Joinery and furniture shops with one or two machinists buy their first computer-controlled router from a dealer. They cut cabinet sides, doors and signs from whole boards, and want to lay a board down, clamp it with the M8 T-bolts they own, and trim it all round without turning it. The product is a three-axis CNC router for wood, with its table and a control cabinet.

It works full shifts at 5 to 40 °C in chips and fine dust. The dealer unloads it with a 1.5 t forklift, and one fitter sets it up. A machinist with hand tools must be able to service it.

We are a specialist maker and expect to sell 120 a year. We have welding, saws, lathes, tube bending, a press brake, paint and powder lines, a laser that takes 2.5 m and machining centres that take 1 m. Suppliers offer castings, extrusions, mouldings, gears, grinding, plating, circuit boards and standard drives.

| Target or limit | Value |
|---|---|
| Rated field, X x Y x Z | 1500 x 3000 x 200 mm |
| Largest board, fully supported and trimmed all round | 1830 x 2750 mm |
| Highest work, with 50 mm of cutter projecting | 150 mm |
| Spindle | 6 kW, 24,000 rpm, ER25 |
| Traverse | 20 m/min; upright 5 m/min |
| Cutting force | 300 N, any direction |
| Repeat positioning | 0.05 mm |
| Load on table, spread | 3000 N |
| Supply | 380 V three-phase, 9 kW, 25 A |
| Emergency stop | ISO 13850; the head must not drop |
| Floor, cabinet included, doors shut | 4.2 x 4.0 m |
| Net mass | 1400 kg |
| Works cost | €6,500 |

# The design

**What the board asks of the field**

The 1830 mm board sets the width, not the rated 1500. Twenty planks at 93 mm make a table 1860 wide, and the head travels 969 mm to each side of the middle, 54 past the board's edge. Along the bed the travel is 3000.

The hardest cutting load on the guides is 300 N at the tip of a 50 mm cutter. The tip hangs about 380 mm below the beam's middle and 412 below the slide's lower rail blocks.

**What moves, and on what**

| Choice | Taken | Why the other loses |
|---|---|---|
| Long travel | gantry over a fixed table | a 3 m table moving 3 m sweeps 6 m of floor; 4.2 is allowed |
| Bed | welded tube, sides 250 x 150 x 4, 24 kg/m | an iron box of that outline with 15 mm walls weighs 80 kg/m; 7.2 m of sides add 400 kg and break the mass limit |
| Long drive | rack and pinion | a 25 mm ball screw 3.4 m long may turn at about 290 rpm; 20 m/min at 20 mm lead needs 1000 |
| Pinion | 5:1 belt reduction | directly driven, one step of 1600 is 100/1600 = 0.063 mm, coarser than the repeat target |
| Beam | closed tube | an open section of the same 5 mm wall is about 1000 times softer in twist |

**Straight seats without a long mill**

Two rails run 3600 mm, and our machining centres take 1 m. Contract milling of every bed and beam would load the cost aim. Instead, 8 mm bright bars are welded on. After stress relief, 2 mm of steel-filled epoxy is cast on them against a ground master, with a 3 mm shoulder that locates each rail. The same master serves every machine.

The long rails and racks sit on the bed's upright sides, out of the chip fall. A ledge above has a lip that reaches 34.6 mm out. It covers the rail (27.5) and the rack (32), and clears the gantry's columns, which pass 80 mm out at that height.

**A beam that resists twist**

The beam is 240 x 150 x 5 tube on columns 2330 apart. Pushed along the bed by 300 N at mid-span, it bends 300 x 2330³ / (48 x 210,000 x 14.9 million) = 0.025 mm. The cutter's lever twists it, which adds about 0.01 mm at the tip. Both figures are for the tube before its openings are cut. The beam is bedded on 1 mm of epoxy at each column, so that its bolts do not twist the columns, and dowelled once the gantry is square.

**One drive, made three times**

Steppers and our own belt reducers serve the cost aim; servos with planetary gearboxes do not. Two reducers drive the gantry, and a third, of the same pieces, drives the head. A 20-tooth pinion moves 100 mm a turn, so the motor moves 20 mm a turn and a step is 0.0125 mm. A jack swings the reducer's plate until the mesh has no play; then four M8 screws clamp it.

| Axis | Needed | Available while running | At stall |
|---|---|---|---|
| Y, two motors | 300 N cutting + 320 kg (estimate) x 0.67 m/s² (full speed in 0.5 s) = 510 N | 1130 N | 3400 N |
| X | 300 N + 65 kg x 0.67 = 345 N | 560 N | 1700 N |
| Z | 300 N + 27 kg of weight = 565 N | 2100 N | 6400 N |

With the head at one end of the beam, the nearer gantry motor takes about 420 N of the 510, and has 565 N while running. All three axes reach full speed at 1000 motor rpm. Each gantry motor has its own home switch, and the pair squares the gantry.

**The head**

The upright axis is short, so a 16 x 5 ball screw suits it. It hangs in two angular contact bearings, and its foot floats. A 1:1 belt lets the motor stand behind the carriage plate. The slide's weight turns the screw with 265 N x 5 mm / 2π = 0.2 N m; a 2 N m spring-applied brake holds it when the power is off.

At the slide's lower blocks, 300 N becomes 300 x (412 + 155) / 155 = 1100 N, shared by two blocks of 17.8 kN each. Stiffness matters more than strength here. Two 10 x 40 steel ribs behind the 16 mm aluminium slide plate are together about five times as stiff as the plate alone.

The spindle is a bought water-cooled unit, 125 mm across, in a slit clamp.

**Pieces and processes at 120 a year**

| Family | Material | Process, and what it asks |
|---|---|---|
| Bed, table frame, columns, beam | S235 tube | sawn and welded; closed tubes need vents |
| Legs, gussets, flanges | S235 plate | laser; flat outlines |
| Covers, trays, cabinet | DC01, 1.5 to 3 mm | laser, brake, powder; lengths under 2.5 m |
| Carriage, slide, reducer plates | 6061-T6 | milled; each under 1 m, seats masked from paint |
| Sleeves, caps, spacers | S235 | turned |
| Pinion shaft | 42CrMo4 | turned, hobbed, hardened, ground |
| Planks | 6063-T6 | extruded; the T-slot comes with the profile |
| Table facing | PVC | sawn strip; skimmed flat and replaceable |

Rails, racks, screw, motors, belts, bearings, spindle, chains and electrics are bought.

**Cables, water and oil**

Three closed connectors at the bed's far side part the machine from its cabinet. Cables and two water hoses run through a chain along the bed, up the far column, through the beam and along a second chain to the head. A hand pump feeds metering distributors for all twelve rail blocks, the three pinions and the ball nut.

**Assembly and service**

1. Weld, stress-relieve, drill and paint the bed; level it on six feet.
2. Cast the seats; fit rails, racks and table.
3. Fit the columns; hang a reducer on each, set its mesh and clamp it.
4. Fit the beam; square and dowel it, then cast its seats and fit its rails and rack.
5. Build the head, with the third reducer. At each dowelled joint one piece has a round hole and a slot, so it goes on without fitting by hand.
6. Fit chains, cables and covers; anchor and plug in the cabinet, and screw the tread-over cover to its base; skim the table.

Covers come off with M4 screws, and a lid in the head cover reaches the belts and oil lines.

**Check against the brief**

| Target | Verdict |
|---|---|
| Field | met: 1938 x 3000 x 200 mm |
| Board | met: facing 1858 x 3000 mm; cutter passes 54 mm beyond each side; the outermost T-slots lie 31.5 mm inside its edges, so clamps stand at its ends and are moved for the end cuts |
| Work height | met: 185 mm under a 50 mm cutter |
| Spindle | met: 6 kW, 24,000 rpm, ER25 |
| Traverse | speed met: 1000 rpm x 20 mm = 20 m/min, and x 5 mm = 5 m/min; the running forces assume at least 1.8 N m there, to be checked on the motor's torque curve |
| Cutting force | met for drives and guides; stiffness of the whole head to be tested |
| Repeat | to be tested; step 0.0125 mm |
| Table load | met: a bearer sees 2.5 of S235's 235 MPa; a foot takes about 9.5 of its 12 kN with the gantry at the front and the bed rocking on two diagonal feet (estimate) |
| Supply | current met: 9 kW is 14 A, or 20 A at a power factor of 0.7; power not shown: spindle 6 + steppers 1.4 + controls 0.12 = 7.5 kW leaves 1.5 kW for losses, which must be added up |
| Emergency stop | not yet met, and to be tested; a safety relay cuts the motors, applies the brake and slows the spindle; the only stop button is on the cabinet's front, so a case round the hand pendant, and the gantry's near column, must each carry one in the same circuit; the case, and a way for the column's cores, have to be worked out, as the signal connector's six poles are taken and cables and hoses fill 75 of the long chain's 83 mm |
| Floor | met: about 3.7 x 3.96 m, with the cabinet clear of the gantry and the pendant's cable hanging beside it |
| Mass | not shown: about 1300 kg with the cabinet (estimate) is only 7% under the limit, without the parts still lacking; to be summed piece by piece |
| Unloading | not shown: a 1.5 t forklift is rated 500 mm from its forks' heel, and the bed's middle lies 1025 mm in; lifts in parts that one fitter can rejoin have to be worked out |
| Full shifts, 5 to 40 °C | not shown: the cabinet's heat against its two filtered fans, and the spindle's water flow, are still to be calculated |
| Cost | not costed, which must be done before release; steppers, shared reducers and cast seats serve it |

The trade-offs are mine:

- The steppers have no encoders, so a stalled axis loses its place until it is homed.
- The upright axis's brake sits on its motor, so it holds the head only while the belt is whole. A gas spring must lift more than the slide's 265 N plus cutter, hoses and whatever of the shoe rides on it, at every height and at 5 °C, so that a broken belt cannot drop it; its force and place have to be worked out.
- The rail blocks have only end wipers against dust. Wipers for the X rails must be added on the tapped holes in the carriage plate's sides, and all rails tested in dust.
- There is no guard round the cutter and no dust shoe. One rigid shoe on the head must do both, with a brush skirt down to the board; how it follows the cutter's height has to be worked out.
- The gantry passes the cabinet with 500 mm to spare, which ISO 13854 asks for a body. Swung right back, the cabinet's lower front door reaches nearly 50 mm into the gantry's path, so a stay must stop it sooner. A cabinet 440 mm closer would save floor, but leave a gap of about 60 mm that the user would have to fence. Three cables cross the gap on the floor, under a tread-over cover folded from 4 mm S235.
- The user supplies the water pump and tank.
- The cabinet would tip at about 150 N of push at its top (an estimate), so its feet are anchored.
- With the gantry at the rear, the long chain spans 1.58 m unsupported; its sag is to be tested, and must stay under 19 mm where it passes over the connectors' plugs.

The model that follows still lacks the gas spring, the cutter's shoe, the added stop buttons, the X rails' wipers and the door's stay. No machine may be released without all five.

design.py (build123d, millimetres) builds the pieces and their assembly, and ends with product, the parts list, where each made piece names the folder of its shop programs. Part 1 of 5:

FILE: design.py
"""Three-axis CNC wood router with a moving gantry, a T-slot table and a control cabinet.

x runs along the beam toward the cabinet, y along the bed toward the front, z upward.
"""
import math

from build123d import *


# ---------------------------------------------------------------- axes, and where they stand
Y_TRAVEL, Z_TRAVEL = 3000, 200
GANTRY_Y, HEAD_X, SLIDE_UP = 1210, 50, 46  # the slide stands SLIDE_UP above its lowest place

# ---------------------------------------------------------------- bed; a tube is (wide, high, wall)
BED_L, BED_W = 3600, 2050
BED_TUBE, TIE_TUBE, LEG_TUBE = (150, 250, 4), (50, 100, 3), (150, 200, 4)
LIFT = 25  # the levelling feet under the legs
LEG_H, LEG_IN, LEG_OUT, LEG_T = 300, 1310, 1515, 6
BED_Z = LIFT + LEG_H
BED_TOP = BED_Z + BED_TUBE[1]
SIDE_X = (BED_W - BED_TUBE[0]) / 2
LOWER_RAIL_Z, LOWER_RAIL_L = 175, LEG_IN - LEG_TUBE[1] / 2
TIE_L = BED_W - 2 * BED_TUBE[0]
LEG_Y = (LEG_IN + LEG_OUT) / 2
UPPER_TIES = (-900, 0, 900)
FOOT_PLATE_T, FOOT_PLATE_GAP, FOOT_THREAD = 12, 0.3, 12
SEAT_BAR, RAIL_SEAT_W, RACK_SEAT_W = 8, 30, 25  # clamped to a straight beam and packed off the tube while they are welded on
SEAT_RESIN, SEAT_SHOULDER, PAD_RESIN = 2, 3, 1
SEAT_T = SEAT_BAR + SEAT_RESIN

# ---------------------------------------------------------------- table
TABLE_TUBE, TABLE_W, TABLE_REAR = (60, 120, 4), 1850, -1220
TABLE_L = BED_L / 2 - TABLE_REAR
TABLE_Y = TABLE_REAR + TABLE_L / 2
FRAME_TOP = BED_TOP + TABLE_TUBE[1]
PLANKS, PLANK_PITCH, PLANK_GAP, PLANK_H, PLANK_WALL, PLANK_FLOOR = 20, 93, 0.2, 18, 2.2, 3
SLOT_W, SLOT_ROOM, SLOT_LIP, SLOT_GROOVE = 10.5, 17, 4, 3  # T-slot for M8 T-bolts
PLANK_X = [(k - (PLANKS - 1) / 2) * PLANK_PITCH for k in range(PLANKS)]
BEARER_Y = [-(TABLE_L - TABLE_TUBE[0]) / 2, -1000, -500, 0, 500, 1000, (TABLE_L - TABLE_TUBE[0]) / 2]
FACING_W, EDGE_FACING_W, FACING_T, FACING_L = 82, 40, 6, 3000

# ---------------------------------------------------------------- sheet on the bed
SHEET, STOUT_SHEET = 1.5, 2
SHIELD_W, SHIELD_LIP = 93, (30, 40)  # the lip's angle and length
SHIELD_L, BAY_L = -TABLE_REAR, BED_L / 2 + TABLE_REAR  # the ledge comes in lengths that the laser takes
SHIELD_SCREWS, BAY_SCREWS = (60, 610, 1160), (1270, 1640, 1695)  # from the middle of the bed
BAY_W = 1840
BAY_LIP = 40  # stiffens the cover along the table
STAND_OFF, STANDOFF_STUD, STANDOFF_TAP = 14, 8, 9  # standoffs behind the apron, the beam caps and the mounting plate
APRON_H, APRON_CORNER = 410, 100
APRON_SCREWS = [(x, z) for x in (-977, 977) for z in (-37, -203)] + [(0, -37)]  # from the bed's top
RATING_PLATE, RATING_AT = (100, 62, 0.8), (905, 525)

# ---------------------------------------------------------------- profile rail 20 and its narrow block
RAIL_W, RAIL_H, RAIL_WAIST, RAIL_PITCH, RAIL_FLOOR = 20, 17.5, 14.6, 60, 9
RAIL_CAP = (9.54, 2.2)  # pressed in flush over each screw, so that no dust gets under the wipers
BLOCK_L, BLOCK_BODY, BLOCK_W, BLOCK_H, BLOCK_GAP, BLOCK_HOLES, BLOCK_TAP = 77.5, 50.5, 44, 30, 4.6, (36, 32), 6
ELBOW, ELBOW_H = 8, 25  # the swivelling oil elbow on one end of a block: its size, and the height of its mouth
ELBOW_X = (BLOCK_L + ELBOW) / 2
Y_RAIL_Z, Y_BLOCKS = 508, (-140, 140)
X_RAIL_L, X_RAIL_SPAN, X_BLOCKS = 2650, 190, (-55, 55)
Y_RAIL_HOLES = [(k - 29.5) * RAIL_PITCH for k in range(60)]
X_RAIL_HOLES = [(k - 21.5) * RAIL_PITCH for k in range(44)]

# ---------------------------------------------------------------- helical rack and pinion
MODULE, TOOTH_PITCH, PINION_TEETH, PRESSURE, BACKLASH = 1.5, 5, 20, 20, 0.1
HELIX = math.degrees(math.acos(math.pi * MODULE / TOOTH_PITCH))  # the stock rack is right-handed, and so the pinion left-handed
PINION_R = PINION_TEETH * TOOTH_PITCH / (2 * math.pi)
RACK_FACE, RACK_H, RACK_HOLE, RACK_FLOOR = 22, 24, 12.5, 11  # RACK_HOLE: from the pitch line
Y_RACK_L, X_RACK_L = 3400, 2480  # butted lengths drawn as one
Y_RACK_HOLES = [(k - 13.5) * 120 for k in range(28)]
X_RACK_HOLES = [(k - 10) * 120 for k in range(21)]
PINION_Z = 443
RACK_LINE = PINION_R + RACK_HOLE  # from the pinion's axis to the rack's screws
STOP_Y, STOP_D, STOP_L, STOP_FLOOR, STOP_BUFFER = 1785, 25, 50, 16, 40
BUFFER_D, BUFFER_H, BUFFER_STUD = 16, 12, 7

# ---------------------------------------------------------------- stepper motor, NEMA 34, and HTD 5M belts
MOTOR_S, MOTOR_L, MOTOR_HOLES, MOTOR_PILOT, MOTOR_FLANGE, MOTOR_SHAFT, MOTOR_SHAFT_L = 86, 114, 69.6, 73, 9, 14, 37
BRAKE_D, BRAKE_L = 80, 45  # on the Z motor
BELT_PITCH, BELT_W, BELT_BACK, BELT_LAND = 5, 15, 1.17, 0.57
PULLEY_FACE, PULLEY_FLANGE, PULLEY_HUB = 17, 1.5, 8
PULLEY_L = PULLEY_HUB + PULLEY_FACE + 2 * PULLEY_FLANGE
BIG_TEETH, SMALL_TEETH, REDUCER_BELT_TEETH, REDUCER_C = 90, 18, 108, 121.2
Z_TEETH, Z_BELT_TEETH, Z_C = 24, 70, 115

# ---------------------------------------------------------------- reducer, all of it
# Its z is the pinion's axis, from the face that it lies on; its x points to the motor.
MOUNT_T, SLEEVE_WINDOW = 20, 62
RACK_Z = -MOUNT_T - BLOCK_H  # where the rack's seat lies
PINION_Z0 = RACK_Z + 1
SWING_T, SWING_X, SWING_ARM, SWING_BODY = 16, (-44, 12, 168), 92, 66
PIVOT, GUIDE = (-16, 80), (-16, -80)
SWING_SCREWS = [PIVOT, GUIDE, (67, -57), (67, 57)]  # they clamp the swing plate once the mesh is set
SWING_HOLE, DRIP_HOLE = 11, (46, 0)
SLEEVE_D, SLEEVE_Z, SLEEVE_FLANGE, SLEEVE_FLANGE_T, SLEEVE_PCD, SLEEVE_LAND = 52, (-23, 57), 76, 8, 64, 34
PINION_BEARING, BEARING_Z = (17, 40, 12, 24.4), (-22, 45)  # 6203 on k5, the lower in N7 and the upper in H7: bore, outside, width, inner ring
PRELOAD_Z, BEARING_PRESS = BEARING_Z[1] + PINION_BEARING[2], 0.02
PRELOAD_NUT, THREAD_RELIEF = (24, 8), (15.4, 2)  # M17 x 1; it draws both bearings against the sleeve's land, and leaves no end play
SHAFT_COLLAR, SHAFT_WAIST, PULLEY_SEAT, PULLEY_Z = 23, 16.6, 15, 66
KEY, SMALL_KEY = (5, 20, 3), (3, 16, 1.8)  # DIN 6885 A: square, length, depth in the shaft
POST_D, POST_L, POSTS = 16, 85, [(x, y) for x in (98, 152) for y in (-54, 54)]
MOTOR_PLATE_T, MOTOR_PLATE_X, BELT_SLOT = 10, (76, 168), 6
MOTOR_Z = SWING_T + POST_L + MOTOR_PLATE_T
LUG_X, LUG_W, LUG_SCREWS, ROD_L, ROD_IN = (42, 83), 22, (63, 76), 45, 9

# ---------------------------------------------------------------- gantry; "out" is measured from the bed's side
SIDE_PLATE = (200, 390)
MOUNT_OUT = SEAT_T + BLOCK_H + MOUNT_T
PLATE = 12
FOOT_Z, FOOT_OUT, FOOT_CORNER = PINION_Z + SIDE_PLATE[0] / 2, (MOUNT_OUT - MOUNT_T, 243), 16
COLUMN_TUBE, COLUMN_OUT = (120, 180, 5), 140
COLUMN_X = BED_W / 2 + COLUMN_OUT
BEAM_TUBE, BEAM_Z = (150, 240, 5), 1085
BEAM_UNDER, BEAM_TOP = BEAM_Z - BEAM_TUBE[1] / 2, BEAM_Z + BEAM_TUBE[1] / 2
COLUMN_L = BEAM_UNDER - 3 * PLATE - PAD_RESIN - FOOT_Z
HEAD_FLANGE, BEAM_PAD = (240, 190), (240, 130)
BEAM_BOLTS, BEAM_SLOT = [(x, y) for x in (-92, 92) for y in (-45, 45)], 6  # the slots take up the welded bed's width
BEAM_DOWELS = ((-92, -22), (92, 22))  # reamed through flange and pad once the gantry is squared
FOOT_GUSSET, HEAD_GUSSET, FOOT_RIB = (85, 170), (52, 110), (150, 150)
CABLE_HOLE, CABLE_SLOT_OUT = 50, 168
OVAL, OVAL_X, OVAL_Z = (120, 50), (-1125, 0, 1125), -48
END_PLATE_T, CAP_FACE = 5, 120
CAP_SCREWS = [(y, z) for y in (-42, 42) for z in (-75, 75)]
POST_SIZE, POST_X, POST_Y, POST_BUFFER = (55, 55), 1305, 40, 45
COVER_Z, COVER_CORNER, COVER_WINDOW = 200, 16, (150, 160)
COVER_SCREWS = ((215, FOOT_Z + PLATE / 2), (MOUNT_OUT - MOUNT_T / 2, 380))  # out, height
MOTOR_CAP, MOTOR_CAP_Z, MOTOR_CAP_CORNER, MOTOR_CAP_LIP = (187, 200, 140), 325, 22, 18
HOOD_SCREWS = [(a, s * (MOTOR_CAP[1] / 2 + 10)) for a in (-75, 75) for s in (-1, 1)]
CHEEK_SCREWS = [(s * (MOTOR_CAP[0] / 2 + 11), h) for s in (-1, 1) for h in (-80, 80)]
GUARD_GAP, GUARD_LIP, GUARD_SCREW_OUT, GUARD_SCREWS = 2, 26, 52, (-145, 0, 145)  # closes the drive cover below and behind
GROMMET = (100, 16)
SENSOR, SENSOR_HOLES, SENSOR_GRIP = (36, 18), (-10, 2), 14
SENSOR_EYE, SWITCH_GAP = 11, 2  # where its top face senses, and how near the steel passes
FLAG, FLAG_HOLES, FLAG_SLOT = (MOUNT_OUT - MOUNT_T - SENSOR[1] - SWITCH_GAP, 70, 6), (-22, 0), 5
X_FLAG_AT, Y_FLAG_Z = (1050, BEAM_TUBE[1] / 2 + FLAG[0] - FLAG[1] / 2), 415
Y_SENSOR_AT = (PINION_Z - Y_FLAG_Z, 160)  # one on each side plate: each motor homes on its own, which squares the gantry
Y_FLAG_Y = {s: Y_TRAVEL / 2 + s * (Y_SENSOR_AT[1] + SENSOR_EYE) + FLAG[1] / 2 for s in (-1, 1)}
Y_OILER_X, LEAD_HOLE, LEAD_Y = 75, 8, 112  # the oil distributor behind each side plate, and the holes for its feed and the switch's lead
PUMP_AT, PUMP_HOLES = (1243, 0), (-50, 50)

# ---------------------------------------------------------------- cable chains: (wide, high, radius, pitch)
X_CHAIN, X_CHAIN_FIXED, X_CHAIN_BEND, X_CHAIN_TOP, X_CHAIN_Y = (72, 26, 66, 36), -125, -790, 1218, -118
X_TRAY_X, X_TRAY_W, X_TRAY_Z, X_TRAY_BACK, TRAY_LIP = (-980, -70), 92, 975, 36, 14
X_TRAY_SCREWS, X_TRAY_SCREW_H = (-940, -665, -390, -115), 26
Y_CHAIN, Y_CHAIN_FIXED, Y_CHAIN_BEND, Y_CHAIN_OUT = (90, 30, 62, 45), -100, 1335, 112
Y_TRAY_Y, Y_TRAY_W, Y_TRAY_LIP = (-330, 1620), 130, 44
TRAY_ARM, TRAY_ARM_Y, TRAY_SCREW_X = (180, 40, 8), (0, LEG_Y), 54
Y_TRAY_Z = LIFT + TRAY_ARM[2]
CHAIN_EAR, CHAIN_EAR_HOLE, CHAIN_EAR_T, CHAIN_WALL, CHAIN_PIN = 26, 16, 4, 1.5, (8, 10)  # pin: diameter, from the end
BRACKET_Y, BRACKET_W, BRACKET_T, BRACKET_SCREWS = -116, 34, 3, (355, 378)
RISE_Y = -165  # where the cables rise from the chain
SOCKETS = {  # closed IP65 surface housings of sizes 6B, 16B and 24B: place out from the bed's side, length, fixing holes, gland
    "Signal": (60, 60, (40, 70), 27), "Spindle": (130, 93.5, (45, 105), 30), "Motor": (200, 120, (45, 132), 34),
}
SOCKET_W, SOCKET_H, SOCKET_FOOT, SOCKET_GLAND_L, PLUG_IN = 43, 56, 5, 25, 16
SOCKET_BRACKET, SOCKET_Y, BRACKET_EARTH_AT = (270, 170, 160), -660, (250, 40)  # out, wide, high
WATER_PORTS, WATER_PORT_H = (-290, -240), 22  # in the tray's outer lip, well away from the sockets

# ---------------------------------------------------------------- head: heights from the shelf's top, depths from the carriage's back
SHELF_Z = BEAM_TOP + MOUNT_OUT
CARRIAGE_Y = BEAM_TUBE[0] / 2 + SEAT_T + BLOCK_H
HEAD_W, CARRIAGE_H, CARRIAGE_T, CHANNEL_W, CHANNEL_FLOOR = 190, (-303, 265), 40, 100, 18
X_RAIL_H = [BEAM_Z - SHELF_Z + s * X_RAIL_SPAN / 2 for s in (-1, 1)]
EDGE_HOLES = [(27, h) for h in (-23, *[rail + s * BLOCK_HOLES[1] / 2 for rail in X_RAIL_H for s in (-1, 1)])]  # in the carriage plate's sides, for wipers and a dust shoe
BLOCK_GRIP = 10.8  # what is left under the head of an M5 x 16 in a block
SHELF_BACK, SHELF_SCREWS, SHELF_DOWELS = 150, (-40, -12, 12, 40), (-26, 26)
X_SENSOR_AT = (BEAM_TUBE[0] / 2 + FLAG[2] / 2, 70)
Z_RAIL_X, Z_RAIL_H, Z_BLOCKS = (-68, 68), (-300, 260), (-103, 52)
Z_RAIL_HOLES = [Z_RAIL_H[0] + 30 + k * RAIL_PITCH for k in range(9)]
X_HOME = X_FLAG_AT[0] - X_SENSOR_AT[1] - SENSOR_EYE
Z_SENSOR_AT, Z_LEAD_H = (23, 187), 225
DOG_L, DOG_HEAD = 40, (13, 5.3)  # a steel screw trips the Z switch at the top of the travel
DOG_H = Z_SENSOR_AT[1] - SENSOR_EYE - DOG_HEAD[0] / 2 - (Z_TRAVEL - SLIDE_UP)
Z_BUFFER, Z_BUFFER_X, Z_OVERRUN = (16, 42, 8), (24, 60), 3  # two at each end, on flat faces, Z_OVERRUN past the travel
SCREW_D, SCREW_LEAD, SCREW_DEPTH, SCREW_JOURNAL, SCREW_END, JOURNAL_L = 16, 5, 45, 12, 10, 33
NUT_D, NUT_FLANGE, NUT_FLAT, NUT_FLANGE_T, NUT_PCD, NUT_ANGLES = 28, 48, 40, 10, 38, (0, 45, 135, 180, 225, 315)
HOUSING, HOUSING_H = (64, 48, 40), -60  # the nut's flange lies on its top
HOUSING_TOP = HOUSING_H + HOUSING[2]
HOUSING_SCREWS, HOUSING_DOWELS = ([(x, HOUSING_H + h) for x in (-25, 25) for h in heights] for heights in ((9, 31), (20,)))
FOOT_BLOCK, FOOT_BLOCK_SCREWS, FOOT_BLOCK_DOWELS, FOOT_BLOCK_SINK = (66, 47, 20), (-24, 24), (-12, 12), 19
FOOT_BLOCK_TOP = HOUSING_H - SLIDE_UP - Z_OVERRUN - Z_BUFFER[2]
THRUST_BEARING, FOOT_BEARING = (12, 28, 8, 17.1), (10, 26, 8, 15.1)  # 7001 and 6000
TOP_PLATE_D, TOP_PLATE_T, TOP_PLATE_DOWELS = (-20, 86), 20, ((-61, 30), (61, 30))
TOP_PLATE_SCREWS = [(s * x, d) for s in (-1, 1) for x, d in ((75, 20), (30, 9))]
TOP_H = CARRIAGE_H[1] + TOP_PLATE_T
CAP_H = TOP_H + 0.1  # the bearings stand proud, so that the cap clamps their outer rings
THRUST_H = CAP_H - 2 * THRUST_BEARING[2]
SCREW_NUT = (19, 7)
THRUST_CAP, THRUST_CAP_PCD, THRUST_MOUTH, THRUST_SPACER = (50, 6), 39, 23, (17, 9)
Z_MOTOR_PLATE, Z_MOTOR_SCREWS = (120, -118, 12), [(x, -8) for x in (-48, -18, 18, 48)]  # wide, from, to
SLIDE_H, SLIDE_T = (-265, 100), 16
SLIDE_DEPTH = CARRIAGE_T + BLOCK_H
RIB, RIB_X, RIB_H, RIB_SCREWS = (10, 40), 40, (SLIDE_H[0], -20), [-255 + 45 * k for k in range(6)]  # stiffen the slide plate from behind
CLAMP_H, CLAMP_D, CLAMP_BACK, CLAMP_BASE, CLAMP_WEB = 100, 152, 80, (170, 16), 132
CLAMP_LUG, CLAMP_SLIT, PINCH_X, PINCH_H = (-88, -20, 48), (14, 3), -76, (18, 50, 82)  # lug: x, from y, to y
CLAMP_SCREWS, CLAMP_DOWELS = ([(x, h) for x in (-55, 55) for h in heights] for heights in ((25, 75), (50,)))
SPINDLE_D, SPINDLE_H, SPINDLE_NOSE, SPINDLE_SHAFT, COLLET_NUT = 125, (-125, 135), (100, 22), 30, (42, 20)
SPINDLE_TIP = -200  # from the clamp's underside
SPINDLE_PLUG, SPINDLE_NIPPLES = (0, 0), ((36, 30), (-36, -12))
OILER, OILER_PITCH, OILER_ENDS, OILER_NIPPLE = (22, 16), 11, 15, 10  # metering distributors: wide and thick
OILER_H, OIL_HOLE_H = 61, 94
X_OILER_H, X_OIL_HOLE = 80, (16, -38)  # behind the carriage plate, and the hole in the shelf for its lines: diameter, depth
HOOD_D, HOOD_H, HOOD_SLOPE, HOOD_NOSE, HOOD_CHIN = (-310, 89), (-25, 365), 98, 12, 20
HOOD_BROW = CARRIAGE_H[1] + 3  # the nose's lower edge, above the slide's reach
HOOD_FRAME_SCREWS, HOOD_SHELF_SCREWS = ((9, 245), (9, 18)), (-60, -220)
SERVICE_WINDOW, SERVICE_AT, SERVICE_LAP = (190, 270), (-140, 165), 16  # in the far cheek, over belts, motors and oil lines
CONDUITS, CONDUIT_D = ((-27, -135), (27, -135)), 21

# ---------------------------------------------------------------- cabinet
CABINET_AT, CABINET_W, CABINET_D, CABINET_H = (2195, 1285), 550, 500, (110, 1495)  # leaves 500 for a body beside the passing gantry
BASE_PLATE, BASE_WINDOW = (540, 490, 10), (60, 290)  # carries the feet
FLOOR_T, RETURN, DOOR_D, DOOR_GAP = 3, 22, 20, 2
WALL_H = CABINET_H[1] - CABINET_H[0] - FLOOR_T - SHEET
WALL_Z = CABINET_H[0] + FLOOR_T + WALL_H / 2
UPPER_DOOR, BAND, LOWER_DOOR = (1064, 1495), (942, 1060), (100, 938)
UPPER_HINGES, LOWER_HINGES, HINGE, HINGE_HOLES = (1105, 1435), (200, 850), (40, 50, 3), [(y, z) for y in (-19, 9) for z in (-15, 15)]
REAR_DOOR_W = CABINET_W - 2 * (RETURN + DOOR_GAP)
REAR_DOOR = (CABINET_H[0] + FLOOR_T + DOOR_GAP, CABINET_H[1] - RETURN - DOOR_GAP)
HATCH, HATCH_AT, HATCH_LOCK = (155, 330), (-70, 1263), (-20, 1259)
JAMB, SILL_H, HATCH_LAP = 20, 30, (8, 12)  # how far the stops reach behind the rear door, the front doors, and the hatch and its wall
SILLS = (CABINET_H[0] + FLOOR_T + SILL_H / 2, BAND[0] - 12, BAND[1] + 12)
REAR_HINGES, HATCH_HINGES = (315, 1271), (1163, 1363)
PIN_HINGE = (10, 30, 5, 15)
DOOR_SWINGS, LOCK_SWING = {"rear door": 203, "hatch": 180, "lower door": 187, "upper door": 187}, 90
SEAL_W, SEAL_T, SEAL_SQUEEZE, MONITOR_SEAL = 10, 4, 1.2, (8, 6)  # soft foam tape, drawn as it is before it is squeezed
SEAL_Z = DOOR_D - SEAL_T + SEAL_SQUEEZE
DOORS = {  # width and heights of each door, and of the seal on its inner frame
    "Upper": (CABINET_W, UPPER_DOOR, CABINET_W - 14, (UPPER_DOOR[0] + 5, UPPER_DOOR[1] - 5)),
    "Lower": (CABINET_W, LOWER_DOOR, CABINET_W - 14, (CABINET_H[0] + FLOOR_T + 3, LOWER_DOOR[1] - 5)),
    "Rear": (REAR_DOOR_W, REAR_DOOR, REAR_DOOR_W - 10, (REAR_DOOR[0] + 5, REAR_DOOR[1] - 5)),
}
WINDOW, WINDOW_AT = (310, 280), (70, 1290)
MONITOR, MONITOR_HOLES, MONITOR_STAND = (330, 296, 35), [(x, z) for x in (-140, 140) for z in (-158, 158)], 6
PANEL_HOLE, PANEL_THREAD = 22.3, 22  # the 22 mm mount of buttons; locks and couplings take it too
BUTTONS = [(-150, 1375 - 58 * k) for k in range(4)]
STOP_AT, KEY_AT, TOP_LOCK_AT, LOWER_LATCH_AT, REAR_LATCH_AT = (190, 785), (20, 785), (-120, 1455), (226, 420), (-212, 798)
MAIN_SWITCH_AT, PENDANT_AT, PENDANT = (130, 1220), (-40, 1210), (110, 160, 35)  # on the far wall
FAN, FAN_HOLES, FAN_AT, GRILLE_T = (120, 38), 105, ((-105, 635), (125, 635)), 8
OUTLETS = ((-70, 1390), (70, 1390))  # filters in the far wall
BASE_Z, CABINET_FEET, CABINET_FOOT_D = CABINET_H[0] - BASE_PLATE[2], (490, 440), 100  # each foot has a hole for a floor anchor
GLAND_X, GLAND_Y, GLAND_THREAD, GLAND_L = 10, {"Signal": -95, "Spindle": -30, "Motor": 30, "pendant": 85, "mains": 135}, 25, 8
FLOOR_GLANDS = [(GLAND_X, y) for y in GLAND_Y.values()]
TREAD, TREAD_T, TREAD_H, TREAD_RAMP, TREAD_LIP = (515, 150), 4, 22, 20, 26  # over the trunks between gantry and cabinet: top, sheet, room below, ramps' angle, lip
TREAD_Y, TREAD_SCREWS = (GLAND_Y["Signal"] + GLAND_Y["Motor"]) / 2, [(15, -45), (15, 45)]
PANEL, PANEL_AT, PANEL_SCREWS = (380, 1020), (-25, 635), [(x, y) for x in (-178, 178) for y in (-498, 498)]
UNITS = {  # on the mounting plate: (wide, high, deep), places, terminals
    "Braking resistor": ((240, 60, 30), [(-20, 445)], 2),
    "Safety relay": ((72, 80, 110), [(-145, 335)], 8),
    "Inverter breaker": ((54, 80, 70), [(-72, 335)], 6),
    "Supply breaker": ((36, 80, 70), [(-20, 335), (22, 335)], 4),
    "Fuse block": ((54, 80, 55), [(80, 335)], 6),
    "Stepper driver": ((52, 150, 97), [(-140 + 70 * k, 180) for k in range(4)], 5),
    "Contactor": ((45, 80, 85), [(145, 180), (145, 335)], 5),
    "Inverter": ((150, 250, 170), [(-105, -70)], 16),
    "Motor supply": ((125, 250, 65), [(50, -70)], 13),
    "Line filter": ((50, 190, 60), [(155, -70)], 5),
    "Controller": ((140, 120, 45), [(-110, -305)], 15),
    "Control supply": ((64, 120, 100), [(152, -305)], 7),
    "Terminal block": ((200, 40, 45), [(-65, -445)], 22),
    "Signal strip": ((54, 40, 45), [(70, -445)], 6),
    "Breaker": ((72, 80, 70), [(138, -445)], 8),
}
UNIT_EAR, UNIT_EAR_T = 7, 2
EARTH_AT, FLOOR_EARTH_AT, TRAY_EARTH_AT, ARM_EARTH_OUT = (-160, -480), (-70, 170), (-52, -190), 25
GANTRY_EARTH_AT, HEAD_EARTH_AT = (43, -174), (120, 81)  # in the reducers' frames
EARTH_LUG, LOCK_WASHER = (24, 3, 0.8), (11.8, 6.1, 1.6)  # lug: to its mouth, height of its barrel, thickness
BOARD, BOARD_AT, BOARD_HOLES, BOARD_STAND = (120, 80, 1.6), (40, -305), [(x, y) for x in (-55, 0, 55) for y in (-35, 35)], 10
BOARD_TERMINALS = {"supply": (42, -34), "stop": (42, 34), "brake": (22, -34), "drivers": (20, 34), "switches": (-39, -34), "buttons": (-17, -34), "controller": (-27, 34)}
TERMINAL_MOUTH = (4.5, 3.5)  # from its pins toward the edge, and above the board

# ---------------------------------------------------------------- ISO metric fasteners
PITCH = {3: 0.5, 4: 0.7, 5: 0.8, 6: 1, 8: 1.25, 10: 1.5, 12: 1.75}
CLEAR = {3: 3.4, 4: 4.5, 5: 5.5, 6: 6.6, 8: 9, 10: 11}
FOOT_NUT, NUT_M8, NUT_M6, NUT_M5 = (18, 6), (13, 6.8), (10, 5.2), (8, 4.7)  # across flats, height
CLINCH = {3: (4.2, 6.3, 1.5), 4: (5.4, 7.9, 2)}  # hole, body, height
SET_SCREW_L, WASHER = 8, {5: (10, 5.3, 1), 6: (12, 6.4, 1.6), 8: (16, 8.4, 1.6), 10: (20, 10.5, 2)}
SINK = {3: 6, 4: 8, 5: 9.5, 6: 11, 8: 14}
CAP_HEAD = {3: (5.5, 2.5), 4: (7, 3), 5: (8.5, 4), 6: (10, 5), 8: (13, 6), 10: (16, 8)}  # head, key
BUTTON_HEAD = {3: (5.7, 1.65, 2), 4: (7.6, 2.2, 2.5), 5: (9.5, 2.75, 3), 8: (14, 4.4, 5)}  # head, height, key

RIGHT, LEFT, FRONT, REAR, UP, DOWN = (Vector(v) for v in ((1, 0, 0), (-1, 0, 0), (0, 1, 0), (0, -1, 0), (0, 0, 1), (0, 0, -1)))
ON, UNDER = (Align.CENTER, Align.CENTER, Align.MIN), (Align.CENTER, Align.CENTER, Align.MAX)


# ================================================================ features that many pieces share
HOLES = []  # the drilled, tapped and bored holes of the piece that is being built, for its programs
DOWEL_SLOTS = []  # and its milled slots for dowels
LEAD_IN, REAM_STOCK = 0.5, 0.2
DOWEL_SLOT_RUN, DOWEL_SLOT_PLAY = 2, 0.03  # the length of a slot's flanks, and how much wider it is than its dowel


def at(origin=(0, 0, 0), z=UP, x=None):
    """A place: its origin, where its z points and, if that matters, its x."""
    return Plane(origin=origin, z_dir=z, x_dir=x).location


def square(x, y=None):
    """Four points at the corners of a centred rectangle."""
    return [(a * x / 2, b * (y or x) / 2) for a in (-1, 1) for b in (-1, 1)]


def circle_of(d, angles):
    return [(d / 2 * math.cos(math.radians(a)), d / 2 * math.sin(math.radians(a))) for a in angles]


def turned(*profile):
    """A solid of revolution about z, from the (radius, z) corners of its section."""
    with BuildPart() as solid:
        with BuildSketch(Plane.XZ):
            Polygon(*profile, align=None)
        revolve(axis=Axis.Z)
    return solid.part


def sink_tool(points, into, steps):
    tool = turned((0, 0), *steps)
    with Locations(*[at(p, -into) for p in points]):
        add(tool, mode=Mode.SUBTRACT)


def drill(points, d, depth, into=DOWN, sink=None, blind=False):
    """Drilled holes; sink is a counterbore's (diameter, depth)."""
    mouth = [(sink[0] / 2, 0), (sink[0] / 2, -sink[1]), (d / 2, -sink[1])] if sink else [(d / 2, 0)]
    sink_tool(points, into, [*mouth, (d / 2, -depth), (0, -depth - 0.3 * d * blind)])
    HOLES.extend(dict(at=Vector(p), along=into, d=d, depth=depth, sink=sink, blind=blind) for p in points)


def tap(points, m, depth, into=DOWN, blind=False):
    """Tapped holes; a blind one is drilled three pitches deeper than its thread."""
    core, floor = m - PITCH[m], depth + 3 * PITCH[m] * blind
    end = [(core / 2, -depth), (core / 2, -floor), (0, -floor - 0.3 * core)] if blind else [(0, -depth)]
    sink_tool(points, into, [(m / 2, 0), (m / 2, -depth), *end])
    HOLES.extend(dict(at=Vector(p), along=into, d=core, depth=floor, tap=m, thread=depth, blind=blind) for p in points)


def ream(points, d, depth, into=DOWN, blind=False):
    """Dowel holes H7; a blind one is drilled 1 deeper than it is reamed."""
    core, floor = d - REAM_STOCK, depth + blind
    end = [(core / 2, -depth), (core / 2, -floor), (0, -floor - 0.3 * core)] if blind else [(0, -depth)]
    sink_tool(points, into, [(d / 2, 0), (d / 2, -depth), *end])
    HOLES.extend(dict(at=Vector(p), along=into, d=core, depth=floor, ream=d, blind=blind) for p in points)


def hole_and_slot(points, d, depth, into=DOWN, blind=False):
    """Takes two dowels that stand in another piece: a reamed hole locates on the first, and a slot along their line stops the turn on the second."""
    first, second = (Vector(p) for p in points)
    line, width = (second - first).normalized(), d + DOWEL_SLOT_PLAY
    ream([first], d, depth, into, blind)
    with BuildSketch(Plane(origin=second, x_dir=line, z_dir=into)) as slot:
        SlotCenterToCenter(DOWEL_SLOT_RUN, width)
    extrude(slot.sketch, amount=depth, dir=into, mode=Mode.SUBTRACT)
    DOWEL_SLOTS.append(dict(at=second, along=into, line=line, width=width, depth=depth, blind=blind))


def bore(d, depth, point=(0, 0, 0), into=DOWN, blind=False):
    """A bore with a lead-in chamfer; a blind one has a flat floor."""
    sink_tool([point], into, [(d / 2 + LEAD_IN, 0), (d / 2, -LEAD_IN), (d / 2, -depth), (0, -depth)])
    HOLES.append(dict(at=Vector(point), along=into, d=d, depth=depth, bored=True, blind=blind))


def pierce(points, d):
    """Round holes in the open sketch."""
    with Locations(*points):
        Circle(d / 2, mode=Mode.SUBTRACT)


def block(x, y, z, mode=Mode.ADD):
    """A box between the given (from, to) limits."""
    with Locations((min(x), min(y), min(z))):
        Box(abs(x[1] - x[0]), abs(y[1] - y[0]), abs(z[1] - z[0]), align=Align.MIN, mode=mode)


def round_bar(d, z, points=((0, 0),), mode=Mode.ADD):
    with Locations(*[(x, y, min(z)) for x, y in points]):
        Cylinder(d / 2, abs(z[1] - z[0]), align=ON, mode=mode)


def tube(section, length, mitred=False):
    """A hollow section along x; mitres leave the -y side the longer."""
    w, h, wall = section
    with BuildSketch(Plane.YZ) as ring:
        RectangleRounded(w, h, 1.5 * wall)
        RectangleRounded(w - 2 * wall, h - 2 * wall, 0.5 * wall, mode=Mode.SUBTRACT)
    extrude(ring.sketch, amount=length / 2, both=True)
    if mitred:
        with BuildSketch() as plan:
            Trapezoid(length + 2 * w, 3 * w, 45)
        extrude(plan.sketch, amount=h, both=True, mode=Mode.INTERSECT)


def flange(a, b, t, *legs, inset=0):
    """Folds the sheet that lies on z = 0 along its edge from a to b (anticlockwise), with an inside radius of t.

    Each leg is (angle, length): a positive angle folds upward, and lengths run along the underside from corner to corner.
    """
    a, b = Vector(a), Vector(b)
    along = (b - a).normalized()
    radii = [2 * t if angle > 0 else t for angle, _ in legs]
    backs = [r * math.tan(math.radians(abs(angle)) / 2) for r, (angle, _) in zip(radii, legs)] + [0]
    point, way, edges = Vector(-backs[0], 0), Vector(1, 0), []
    edges.append(Edge.make_line(point, point + Vector(0, t)))
    for k, (angle, length) in enumerate(legs):
        side = way.rotate(Axis.Z, 90)
        centre, ahead = point + side * math.copysign(radii[k], angle), way.rotate(Axis.Z, angle)
        run = ahead * (length - backs[k] - backs[k + 1])
        ends = []
        for start in (point, point + side * t):
            middle, end = (centre + (start - centre).rotate(Axis.Z, turn) for turn in (angle / 2, angle))
            edges += [Edge.make_three_point_arc(start, middle, end), Edge.make_line(end, end + run)]
            ends.append(end + run)
        point, way = ends[0], ahead
    edges.append(Edge.make_line(*ends))
    across = Plane(origin=b - along * inset, x_dir=along.cross(UP), z_dir=-along)
    with Locations(at((a + b) / 2, UP, along)):
        Box((b - a).length + 8 * t, 2 * backs[0], 4 * t, mode=Mode.SUBTRACT)
    extrude(across * Face(Wire(edges)), amount=(b - a).length - 2 * inset, dir=-along)


def edges_of(w, h):
    """The four edges of a centred rectangle, anticlockwise: bottom, right, top, left."""
    corners = [(-w / 2, -h / 2), (w / 2, -h / 2), (w / 2, h / 2), (-w / 2, h / 2)]
    return list(zip(corners, corners[1:] + corners[:1]))


def plate(outline, t, holes=()):
    """A flat cut from sheet: its corners, and holes as (points, diameter)."""
    with BuildSketch() as flat:
        Polygon(*outline, align=None)
        for points, d in holes:
            pierce(points, d)
    extrude(flat.sketch, amount=t, dir=UP)


def oblong(w, h):
    return [a for a, _ in edges_of(w, h)]


def block_holes(centres, along_x=True):
    """The four screws of each rail block."""
    pattern = square(*(BLOCK_HOLES if along_x else BLOCK_HOLES[::-1]))
    return [(x + a, y + b) for x, y in centres for a, b in pattern]


def oiler_outlets(count):
    return [(k - (count - 1) / 2) * OILER_PITCH for k in range(count)]


def oiler_length(count):
    return count * OILER_PITCH + OILER_ENDS


def oiler_holes(count):
    return [s * (oiler_length(count) / 2 - 6) for s in (-1, 1)]


def raised(points, z):
    return [(x, y, z) for x, y in points]


# ================================================================ bed and table
def make_bed_side():
    with BuildPart() as side:
        tube(BED_TUBE, BED_L, mitred=True)
        tap([(s * y, 0, BED_TUBE[1] / 2) for s in (-1, 1) for y in SHIELD_SCREWS + BAY_SCREWS], 4, BED_TUBE[2])
    return side.part


def make_bed_front():
    with BuildPart() as end:
        tube(BED_TUBE, BED_W, mitred=True)
        tap([(x, -BED_TUBE[0] / 2, BED_TUBE[1] / 2 + z) for x, z in APRON_SCREWS], 4, BED_TUBE[2], FRONT)
    return end.part


def make_bed_rear():
    with BuildPart() as end:
        tube(BED_TUBE, BED_W, mitred=True)
    return end.part


def vented_tie(length):
    with BuildPart() as tie:
        tube(TIE_TUBE, length)
        drill([(0, 0, -TIE_TUBE[1] / 2)], 5, TIE_TUBE[2], UP)  # vent for welding
    return tie.part


def make_bed_tie():
    return vented_tie(TIE_L)


def make_lower_rail():
    return vented_tie(LOWER_RAIL_L)


def make_middle_leg():
    with BuildPart() as leg:
        tube(LEG_TUBE, LEG_H)
        drill([(0, LEG_TUBE[0] / 2, 0)], 5, LEG_TUBE[2], REAR)  # vent for welding
    return leg.part


def make_leg_cheek():
    with BuildPart() as cheek:
        plate([(0, 0), (LEG_OUT - LEG_IN, 0), (BED_L / 2 - LEG_IN, LEG_H), (0, LEG_H)], LEG_T)
    return cheek.part


LEG_INSIDE = BED_TUBE[0] - 2 * LEG_T
LEG_SLOPE = Vector(0, BED_L / 2 - LEG_OUT, LEG_H)
LEG_SLOPE_L = round(LEG_SLOPE.length) - LEG_T - 1


def make_leg_back():
    with BuildPart() as back:
        plate(oblong(LEG_INSIDE, LEG_H), LEG_T)
    return back.part


def make_leg_slope():
    with BuildPart() as slope:
        plate(oblong(LEG_INSIDE, LEG_SLOPE_L), LEG_T, [([(0, 0)], 6)])  # vent for welding
    return slope.part


FOOT_PLATE = (LEG_INSIDE, LEG_TUBE[1] - 2 * LEG_TUBE[2] - 2 * FOOT_PLATE_GAP)


def make_foot_plate():
    with BuildPart() as foot:
        with BuildSketch():
            RectangleRounded(*FOOT_PLATE, 4)
        extrude(amount=FOOT_PLATE_T)
        tap([(0, 0, FOOT_PLATE_T)], FOOT_THREAD, FOOT_PLATE_T)
    return foot.part


def seat(length, width, holes, m, stops=()):
    with BuildPart() as strip:
        Box(length, width, SEAT_BAR, align=ON)
        tap([(x, 0, SEAT_BAR) for x in holes], m, SEAT_BAR)
        if stops:
            tap([(x, 0, SEAT_BAR) for x in stops], 8, SEAT_BAR)
    return strip.part


def make_bedding(length, width, holes, m, stops=()):
    """The epoxy on a seat bar, with the reference edge along -y under a rail; waxed studs keep the holes open."""
    with BuildPart() as bedding:
        plate(oblong(length, width), SEAT_RESIN, [([(x, 0) for x in xs], CLEAR[size]) for xs, size in ((holes, m), (stops, 8)) if xs])
        if width == RAIL_SEAT_W:
            block((-length / 2, length / 2), (-width / 2, -RAIL_W / 2), (SEAT_RESIN, SEAT_RESIN + SEAT_SHOULDER))
    return bedding.part


SEATS = {
    "Y rail": (BED_L, RAIL_SEAT_W, Y_RAIL_HOLES, 5), "Y rack": (BED_L, RACK_SEAT_W, Y_RACK_HOLES, 6, (-STOP_Y, STOP_Y)),
    "X rail": (X_RAIL_L, RAIL_SEAT_W, X_RAIL_HOLES, 5), "X rack": (X_RACK_L, RACK_SEAT_W, X_RACK_HOLES, 6),
}


def make_y_rail_seat():
    return seat(*SEATS["Y rail"])


def make_y_rack_seat():
    return seat(*SEATS["Y rack"])


def make_x_rail_seat():
    return seat(*SEATS["X rail"])


def make_x_rack_seat():
    return seat(*SEATS["X rack"])


def make_table_side():
    with BuildPart() as side:
        tube(TABLE_TUBE, TABLE_L, mitred=True)
        tap([(y, (TABLE_W - TABLE_TUBE[0]) / 2 - PLANK_X[-1], TABLE_TUBE[1] / 2) for y in BEARER_Y[1:-1]], 4, TABLE_TUBE[2])
    return side.part


def make_table_end():
    with BuildPart() as end:
        tube(TABLE_TUBE, TABLE_W, mitred=True)
        tap([(x, 0, TABLE_TUBE[1] / 2) for x in PLANK_X], 4, TABLE_TUBE[2])
    return end.part


BEARER_L = TABLE_W - 2 * TABLE_TUBE[0]


def make_table_bearer():
    with BuildPart() as bearer:
        tube(TABLE_TUBE, BEARER_L)
        tap([(x, 0, TABLE_TUBE[1] / 2) for x in PLANK_X[1:-1]], 4, TABLE_TUBE[2])
    return bearer.part


def plank_section():
    """The plank's outline and its two voids, as (across, up) corners."""
    w, lip, floor = (PLANK_PITCH - PLANK_GAP) / 2, PLANK_H - SLOT_LIP, PLANK_FLOOR + SLOT_GROOVE
    half = [(w, 0), (w, PLANK_H), (SLOT_W / 2, PLANK_H), (SLOT_W / 2, lip), (SLOT_ROOM / 2, lip), (SLOT_ROOM / 2, floor), (SLOT_W / 2, floor), (SLOT_W / 2, PLANK_FLOOR)]
    inner, outer = SLOT_ROOM / 2 + PLANK_WALL, w - PLANK_WALL
    void = [(inner, PLANK_WALL), (outer, PLANK_WALL), (outer, PLANK_H - PLANK_WALL), (inner, PLANK_H - PLANK_WALL)]
    return half + [(-x, z) for x, z in half[::-1]], [void, [(-x, z) for x, z in void[::-1]]]


def make_plank():
    outline, voids = plank_section()
    with BuildPart() as plank:
        with BuildSketch(Plane.YZ):
            Polygon(*outline, align=None)
            for void in voids:
                Polygon(*void, align=None, mode=Mode.SUBTRACT)
        extrude(amount=TABLE_L / 2, both=True)
        drill([(y, 0, PLANK_FLOOR) for y in BEARER_Y], CLEAR[4], PLANK_FLOOR)
    return plank.part


def facing(width):
    with BuildPart() as strip:
        Box(FACING_L, width, FACING_T, align=ON)
    return strip.part


def make_facing():
    return facing(FACING_W)


def make_edge_facing():
    return facing(EDGE_FACING_W)


def shield(length, screws):
    """A length of the ledge over rail and rack; its lip rises along the -y edge."""
    with BuildPart() as ledge:
        plate(oblong(length - 1, SHIELD_W), SHEET, [([(x, (BED_TUBE[0] - SHIELD_W) / 2) for x in screws], CLEAR[4])])
        flange(*edges_of(length - 1, SHIELD_W)[0], SHEET, SHIELD_LIP)
    return ledge.part


BAY_Y = (BED_L - BAY_L) / 2


def make_long_shield():
    return shield(SHIELD_L, [y - SHIELD_L / 2 for y in SHIELD_SCREWS])


def make_near_front_shield():
    return shield(BAY_L, [BAY_Y - y for y in BAY_SCREWS])


def make_far_front_shield():
    return shield(BAY_L, [y - BAY_Y for y in BAY_SCREWS])


def make_bay_cover():
    """Lies on its top; its +y edge is the rear."""
    bottom, top = edges_of(BAY_W, BAY_L - 1)[::2]
    drop = TABLE_TUBE[1] - STOUT_SHEET
    with BuildPart() as cover:
        plate(oblong(BAY_W, BAY_L - 1), STOUT_SHEET)
        flange(*top, STOUT_SHEET, (90, TABLE_TUBE[1]), inset=2.5 * STOUT_SHEET)
        flange(*bottom, STOUT_SHEET, (90, BAY_LIP), inset=2.5 * STOUT_SHEET)
        for a, b in edges_of(BAY_W, BAY_L - 1 - 5 * STOUT_SHEET)[1::2]:
            flange(a, b, STOUT_SHEET, (90, drop), (-90, (BED_W - BAY_W) / 2), (-SHIELD_LIP[0], SHIELD_LIP[1]))
        with BuildSketch(Plane.XY.offset(drop)):
            with Locations(*[(s * SIDE_X, y - BAY_Y) for s in (-1, 1) for y in BAY_SCREWS]):
                Circle(CLEAR[4] / 2)
        extrude(amount=STOUT_SHEET, mode=Mode.SUBTRACT)
    return cover.part


def make_apron():
    """Lies on its face, with its top edge on y = 0."""
    w, c = BED_W / 2, APRON_CORNER
    outline = [(-w + c, -APRON_H), (w - c, -APRON_H), (w, c - APRON_H), (w, 0), (-w, 0), (-w, c - APRON_H)]
    with BuildPart() as apron:
        plate(outline, STOUT_SHEET, [(APRON_SCREWS, CLEAR[4])])
        for k in (0, 2, 3, 4):
            flange(outline[k], outline[k + 1], STOUT_SHEET, (90, STAND_OFF + STOUT_SHEET), inset=3 * STOUT_SHEET)
    return apron.part


def make_rating_plate():
    with BuildPart() as sign:
        with BuildSketch():
            RectangleRounded(*RATING_PLATE[:2], 2)
        extrude(amount=RATING_PLATE[2])
    return sign.part


def make_stop_pin():
    with BuildPart() as pin:
        round_bar(STOP_D, (0, STOP_L))
        chamfer(pin.edges().filter_by(GeomType.CIRCLE).group_by(Axis.Z)[-1], 1)
        round_bar(CLEAR[8], (0, STOP_L), mode=Mode.SUBTRACT)
        round_bar(SINK[8], (STOP_FLOOR, STOP_L), mode=Mode.SUBTRACT)
        tap([(STOP_D / 2, 0, STOP_BUFFER)], 6, STOP_D / 2 - 6, LEFT)
    return pin.part


def make_home_flag():
    with BuildPart() as flag:
        with BuildSketch():
            Rectangle(*FLAG[:2])
            with Locations(*[(0, y) for y in FLAG_HOLES]):
                SlotOverall(CLEAR[5] + FLAG_SLOT, CLEAR[5], rotation=90, mode=Mode.SUBTRACT)  # the gap to the switch is set here
        extrude(amount=FLAG[2])
    return flag.part


# ================================================================ chain trays
def make_tray_arm():
    with BuildPart() as arm:
        block((0, TRAY_ARM[0]), (-TRAY_ARM[1] / 2, TRAY_ARM[1] / 2), (0, TRAY_ARM[2]))
        tap([(Y_CHAIN_OUT + s * TRAY_SCREW_X, 0, TRAY_ARM[2]) for s in (-1, 1)], 5, TRAY_ARM[2])
        tap([(ARM_EARTH_OUT, 0, TRAY_ARM[2])], 6, TRAY_ARM[2])
    return arm.part


def chain_screws(chain):
    """Across a chain's end bracket."""
    return (-chain[0] / 4, chain[0] / 4)


def make_y_tray():
    w, (y0, y1) = Y_TRAY_W / 2, Y_TRAY_Y
    with BuildPart() as tray:
        screws = [(s * TRAY_SCREW_X, y) for s in (-1, 1) for y in TRAY_ARM_Y] + [(x, Y_CHAIN_FIXED - CHAIN_EAR_HOLE) for x in chain_screws(Y_CHAIN)]
        plate([(-w, y0), (w, y0), (w, y1), (-w, y1)], STOUT_SHEET, [(screws, CLEAR[5]), ([TRAY_EARTH_AT], CLEAR[6])])
        for a, b in (((w, y0), (w, y1)), ((-w, y1), (-w, y0))):
            flange(a, b, STOUT_SHEET, (90, Y_TRAY_LIP))
        with BuildSketch(Plane.YZ.offset(w)):
            with Locations(*[(y, WATER_PORT_H) for y in WATER_PORTS]):
                Circle(PANEL_HOLE / 2)
        extrude(amount=-STOUT_SHEET, mode=Mode.SUBTRACT)
    return tray.part

def make_socket_bracket():
    """Its floor carries the three sockets, and its back rises on x = 0 to the bed's lower rail."""
    reach, w, high = SOCKET_BRACKET[0], SOCKET_BRACKET[1] / 2, SOCKET_BRACKET[2]
    with BuildPart() as bracket:
        plate([(0, -w), (reach, -w), (reach, w), (0, w)], BRACKET_T)
        flange((0, w), (0, -w), BRACKET_T, (90, high))
        tap([(out + x, y, BRACKET_T) for out, _, holes, _ in SOCKETS.values() for x, y in square(*holes)], 5, BRACKET_T)
        tap([(*BRACKET_EARTH_AT, BRACKET_T)], 6, BRACKET_T)
    return bracket.part


def make_x_tray():
    """Its back stands on y = 0, against the beam."""
    x0, x1 = X_TRAY_X
    with BuildPart() as tray:
        screws = [(X_CHAIN_FIXED + CHAIN_EAR_HOLE, X_CHAIN_Y + BEAM_TUBE[0] / 2 + y) for y in chain_screws(X_CHAIN)]
        plate([(x0, -X_TRAY_W), (x1, -X_TRAY_W), (x1, 0), (x0, 0)], STOUT_SHEET, [(screws, CLEAR[5])])
        flange((x0, -X_TRAY_W), (x1, -X_TRAY_W), STOUT_SHEET, (90, TRAY_LIP))
        flange((x1, 0), (x0, 0), STOUT_SHEET, (90, X_TRAY_BACK))
        with BuildSketch(Plane.XZ):
            with Locations(*[(x, X_TRAY_SCREW_H) for x in X_TRAY_SCREWS]):
                Circle(CLEAR[5] / 2)
        extrude(amount=STOUT_SHEET, mode=Mode.SUBTRACT)
    return tray.part


Y_CHAIN_Z = Y_TRAY_Z + STOUT_SHEET + Y_CHAIN[1] / 2
BRACKET_Z = Y_CHAIN_Z + 2 * Y_CHAIN[2] - Y_CHAIN[1] / 2 - BRACKET_T


def make_chain_bracket():
    """Its foot carries the chain's end, and its back rises on x = 0 to the side plate."""
    w, reach = BRACKET_W / 2, Y_CHAIN_OUT - MOUNT_OUT
    with BuildPart() as bracket:
        plate([(0, -w), (2 * reach, -w), (2 * reach, w), (0, w)], BRACKET_T, [([(reach + x, 0) for x in chain_screws(Y_CHAIN)], CLEAR[5])])
        flange((0, w), (0, -w), BRACKET_T, (90, BRACKET_SCREWS[1] + 10 - BRACKET_Z))
        with BuildSketch(Plane.YZ):
            with Locations(*[(0, z - BRACKET_Z) for z in BRACKET_SCREWS]):
                Circle(CLEAR[5] / 2)
        extrude(amount=BRACKET_T, mode=Mode.SUBTRACT)
    return bracket.part


# ================================================================ columns and beam
def reducer_seat():
    """The window and the tapped holes that take a reducer, in a plate whose top is z = 0."""
    bore(SLEEVE_WINDOW, MOUNT_T)
    tap(raised(SWING_SCREWS, 0), 8, MOUNT_T)
    tap([(x, GUIDE[1], 0) for x in LUG_SCREWS], 5, MOUNT_T)


Y_BLOCK_HOLES = block_holes([(PINION_Z - Y_RAIL_Z, y) for y in Y_BLOCKS], along_x=False)


def make_side_plate():
    """In the reducer's frame: x points down."""
    with BuildPart() as side:
        Box(*SIDE_PLATE, MOUNT_T, align=UNDER)
        reducer_seat()
        drill(raised(Y_BLOCK_HOLES, 0), CLEAR[5], MOUNT_T)
        tap([(PINION_Z - z, BRACKET_Y, 0) for z in BRACKET_SCREWS], 5, MOUNT_T)
        tap([(Y_SENSOR_AT[0], Y_SENSOR_AT[1] + y, -MOUNT_T) for y in SENSOR_HOLES], 3, 9, UP, blind=True)
        tap([(*GANTRY_EARTH_AT, 0)], 6, MOUNT_T)
        tap([(Y_OILER_X, y, 0) for y in oiler_holes(3)], 5, MOUNT_T)
        drill([(x, LEAD_Y, 0) for x in (Y_OILER_X, Y_SENSOR_AT[0])], LEAD_HOLE, MOUNT_T)
        tap([(SIDE_PLATE[0] / 2, y, GUARD_SCREW_OUT - MOUNT_OUT) for y in GUARD_SCREWS], 4, 10, LEFT, blind=True)
        for way in (FRONT, REAR):
            tap([Vector(PINION_Z - COVER_SCREWS[1][1], 0, -MOUNT_T / 2) - way * (SIDE_PLATE[1] / 2)], 4, 9, way, blind=True)
    return side.part


def make_foot_flange():
    """Its y is the way out from the bed's side, from the column's middle."""
    w, c = SIDE_PLATE[1] / 2, FOOT_CORNER
    y0, y1 = (out - COLUMN_OUT for out in FOOT_OUT)
    with BuildPart() as foot:
        with BuildSketch():
            Polygon((-w, y0), (w, y0), (w, y1 - c), (w - c, y1), (c - w, y1), (-w, y1 - c), align=None)
            with Locations((0, CABLE_SLOT_OUT - COLUMN_OUT)):
                SlotOverall(130, 44, mode=Mode.SUBTRACT)  # for the cables
        extrude(amount=PLATE)
        for way in (RIGHT, LEFT):
            tap([Vector(0, COVER_SCREWS[0][0] - COLUMN_OUT, PLATE / 2) - way * w], 4, 9, way, blind=True)
    return foot.part


def gusset(size):
    with BuildPart() as web:
        plate([(0, 0), (size[0], 0), (0, size[1])], PLATE)
    return web.part


def make_foot_gusset():
    return gusset(FOOT_GUSSET)


def make_head_gusset():
    return gusset(HEAD_GUSSET)


def make_foot_rib():
    return gusset(FOOT_RIB)


def make_column():
    with BuildPart() as column:
        tube(COLUMN_TUBE, COLUMN_L)
    return column.part


def make_head_flange():
    with BuildPart() as head:
        with BuildSketch():
            Rectangle(*HEAD_FLANGE)
            pierce([(0, 0)], CABLE_HOLE + 10)
            with Locations(*BEAM_BOLTS):
                SlotOverall(CLEAR[10] + BEAM_SLOT, CLEAR[10], mode=Mode.SUBTRACT)
        extrude(amount=PLATE)
        ream(raised(BEAM_DOWELS, PLATE), 8, PLATE)
    return head.part


def make_beam_pad():
    with BuildPart() as pad:
        plate(oblong(*BEAM_PAD), PLATE, [([(0, 0)], CABLE_HOLE + 10)])
        tap(raised(BEAM_BOLTS, 0), 10, PLATE, UP)
        ream(raised(BEAM_DOWELS, 0), 8, PLATE, UP)
    return pad.part


def make_pad_bedding():  # injected once the beam is levelled, so that its bolts do not twist the columns
    with BuildPart() as bedding:
        plate(oblong(*BEAM_PAD), PAD_RESIN, [([(0, 0)], CABLE_HOLE + 10), (BEAM_BOLTS, CLEAR[10]), (BEAM_DOWELS, CLEAR[8])])
    return bedding.part


def make_beam():
    w, h, wall = BEAM_TUBE
    with BuildPart() as beam:
        tube(BEAM_TUBE, X_RAIL_L)
        with BuildSketch(Plane.XZ.offset(w / 2)):
            with Locations(*[(x, OVAL_Z) for x in OVAL_X]):
                SlotOverall(*OVAL)
        extrude(amount=-wall, mode=Mode.SUBTRACT)
        drill([(s * COLUMN_X, 0, -h / 2) for s in (-1, 1)], CABLE_HOLE, wall, UP)
        tray = [(x, X_TRAY_Z + X_TRAY_SCREW_H - BEAM_Z) for x in X_TRAY_SCREWS]
        flag = [(X_FLAG_AT[0], X_FLAG_AT[1] + z) for z in FLAG_HOLES]
        pump = [(PUMP_AT[0], PUMP_AT[1] + z) for z in PUMP_HOLES]
        tap([(x, -w / 2, z) for x, z in tray + flag + pump], 5, wall, FRONT)
    return beam.part


def make_beam_end():
    with BuildPart() as end:
        with BuildSketch():
            RectangleRounded(*BEAM_TUBE[:2], 1.5 * BEAM_TUBE[2])
        extrude(amount=END_PLATE_T)
        tap(raised(CAP_SCREWS, END_PLATE_T), 4, END_PLATE_T)
    return end.part


def make_beam_cap():
    """Lies on its face."""
    bottom, right, top, left = edges_of(CAP_FACE, BEAM_TUBE[1])
    with BuildPart() as cap:
        plate(oblong(CAP_FACE, BEAM_TUBE[1]), SHEET, [(CAP_SCREWS, CLEAR[4])])
        for edge in (bottom, top):
            flange(*edge, SHEET, (90, STAND_OFF + SHEET), inset=1.5 * SHEET)
        for edge in (right, left):
            flange(*edge, SHEET, (45, 20), inset=2.5 * SHEET)
    return cap.part


def make_stop_post():
    w, h = POST_SIZE
    with BuildPart() as post:
        plate([(-w / 2, 0), (w / 2, 0), (w / 2, h), (-w / 2, h)], PLATE)
        tap([(0, POST_BUFFER, PLATE)], 6, PLATE)
    return post.part


COVER_OUT = FOOT_OUT[1] + STOUT_SHEET
LIP_SCREWS = [point for point in HOOD_SCREWS if point[1] < 0]  # these go on into the belt guard
COVER_NUTS = [point for point in HOOD_SCREWS + CHEEK_SCREWS if point not in LIP_SCREWS]


def make_drive_cover():
    """Lies on its outer face, about the middle of the motor cap; y points up."""
    w, c = SIDE_PLATE[1] / 2 + STOUT_SHEET - COVER_CORNER, COVER_CORNER
    y0, y1 = COVER_Z - MOTOR_CAP_Z, FOOT_Z + PLATE - MOTOR_CAP_Z
    with BuildPart() as cover:
        with BuildSketch():
            Polygon((-w, y0), (w, y0), (w, y1), (-w, y1), align=None)
            RectangleRounded(*COVER_WINDOW, 10, mode=Mode.SUBTRACT)
            pierce(COVER_NUTS, CLINCH[4][0])
            pierce(LIP_SCREWS, CLEAR[4])
        extrude(amount=STOUT_SHEET)
        for a, b in (((w, y0), (w, y1)), ((-w, y1), (-w, y0))):
            flange(a, b, STOUT_SHEET, (45, c * math.sqrt(2)), (45, COVER_OUT - FOOT_OUT[0] - c))
        with BuildSketch(Plane.YZ):
            with Locations(*[(z - MOTOR_CAP_Z, COVER_OUT - out) for out, z in COVER_SCREWS]):
                Circle(CLEAR[4] / 2)
        extrude(amount=w + c, both=True, mode=Mode.SUBTRACT)
    return cover.part


GUARD_H = PINION_Z - SIDE_PLATE[0] / 2 - COVER_Z
GUARD_NUTS = [(y, MOTOR_CAP_Z + z - COVER_Z) for y, z in LIP_SCREWS]
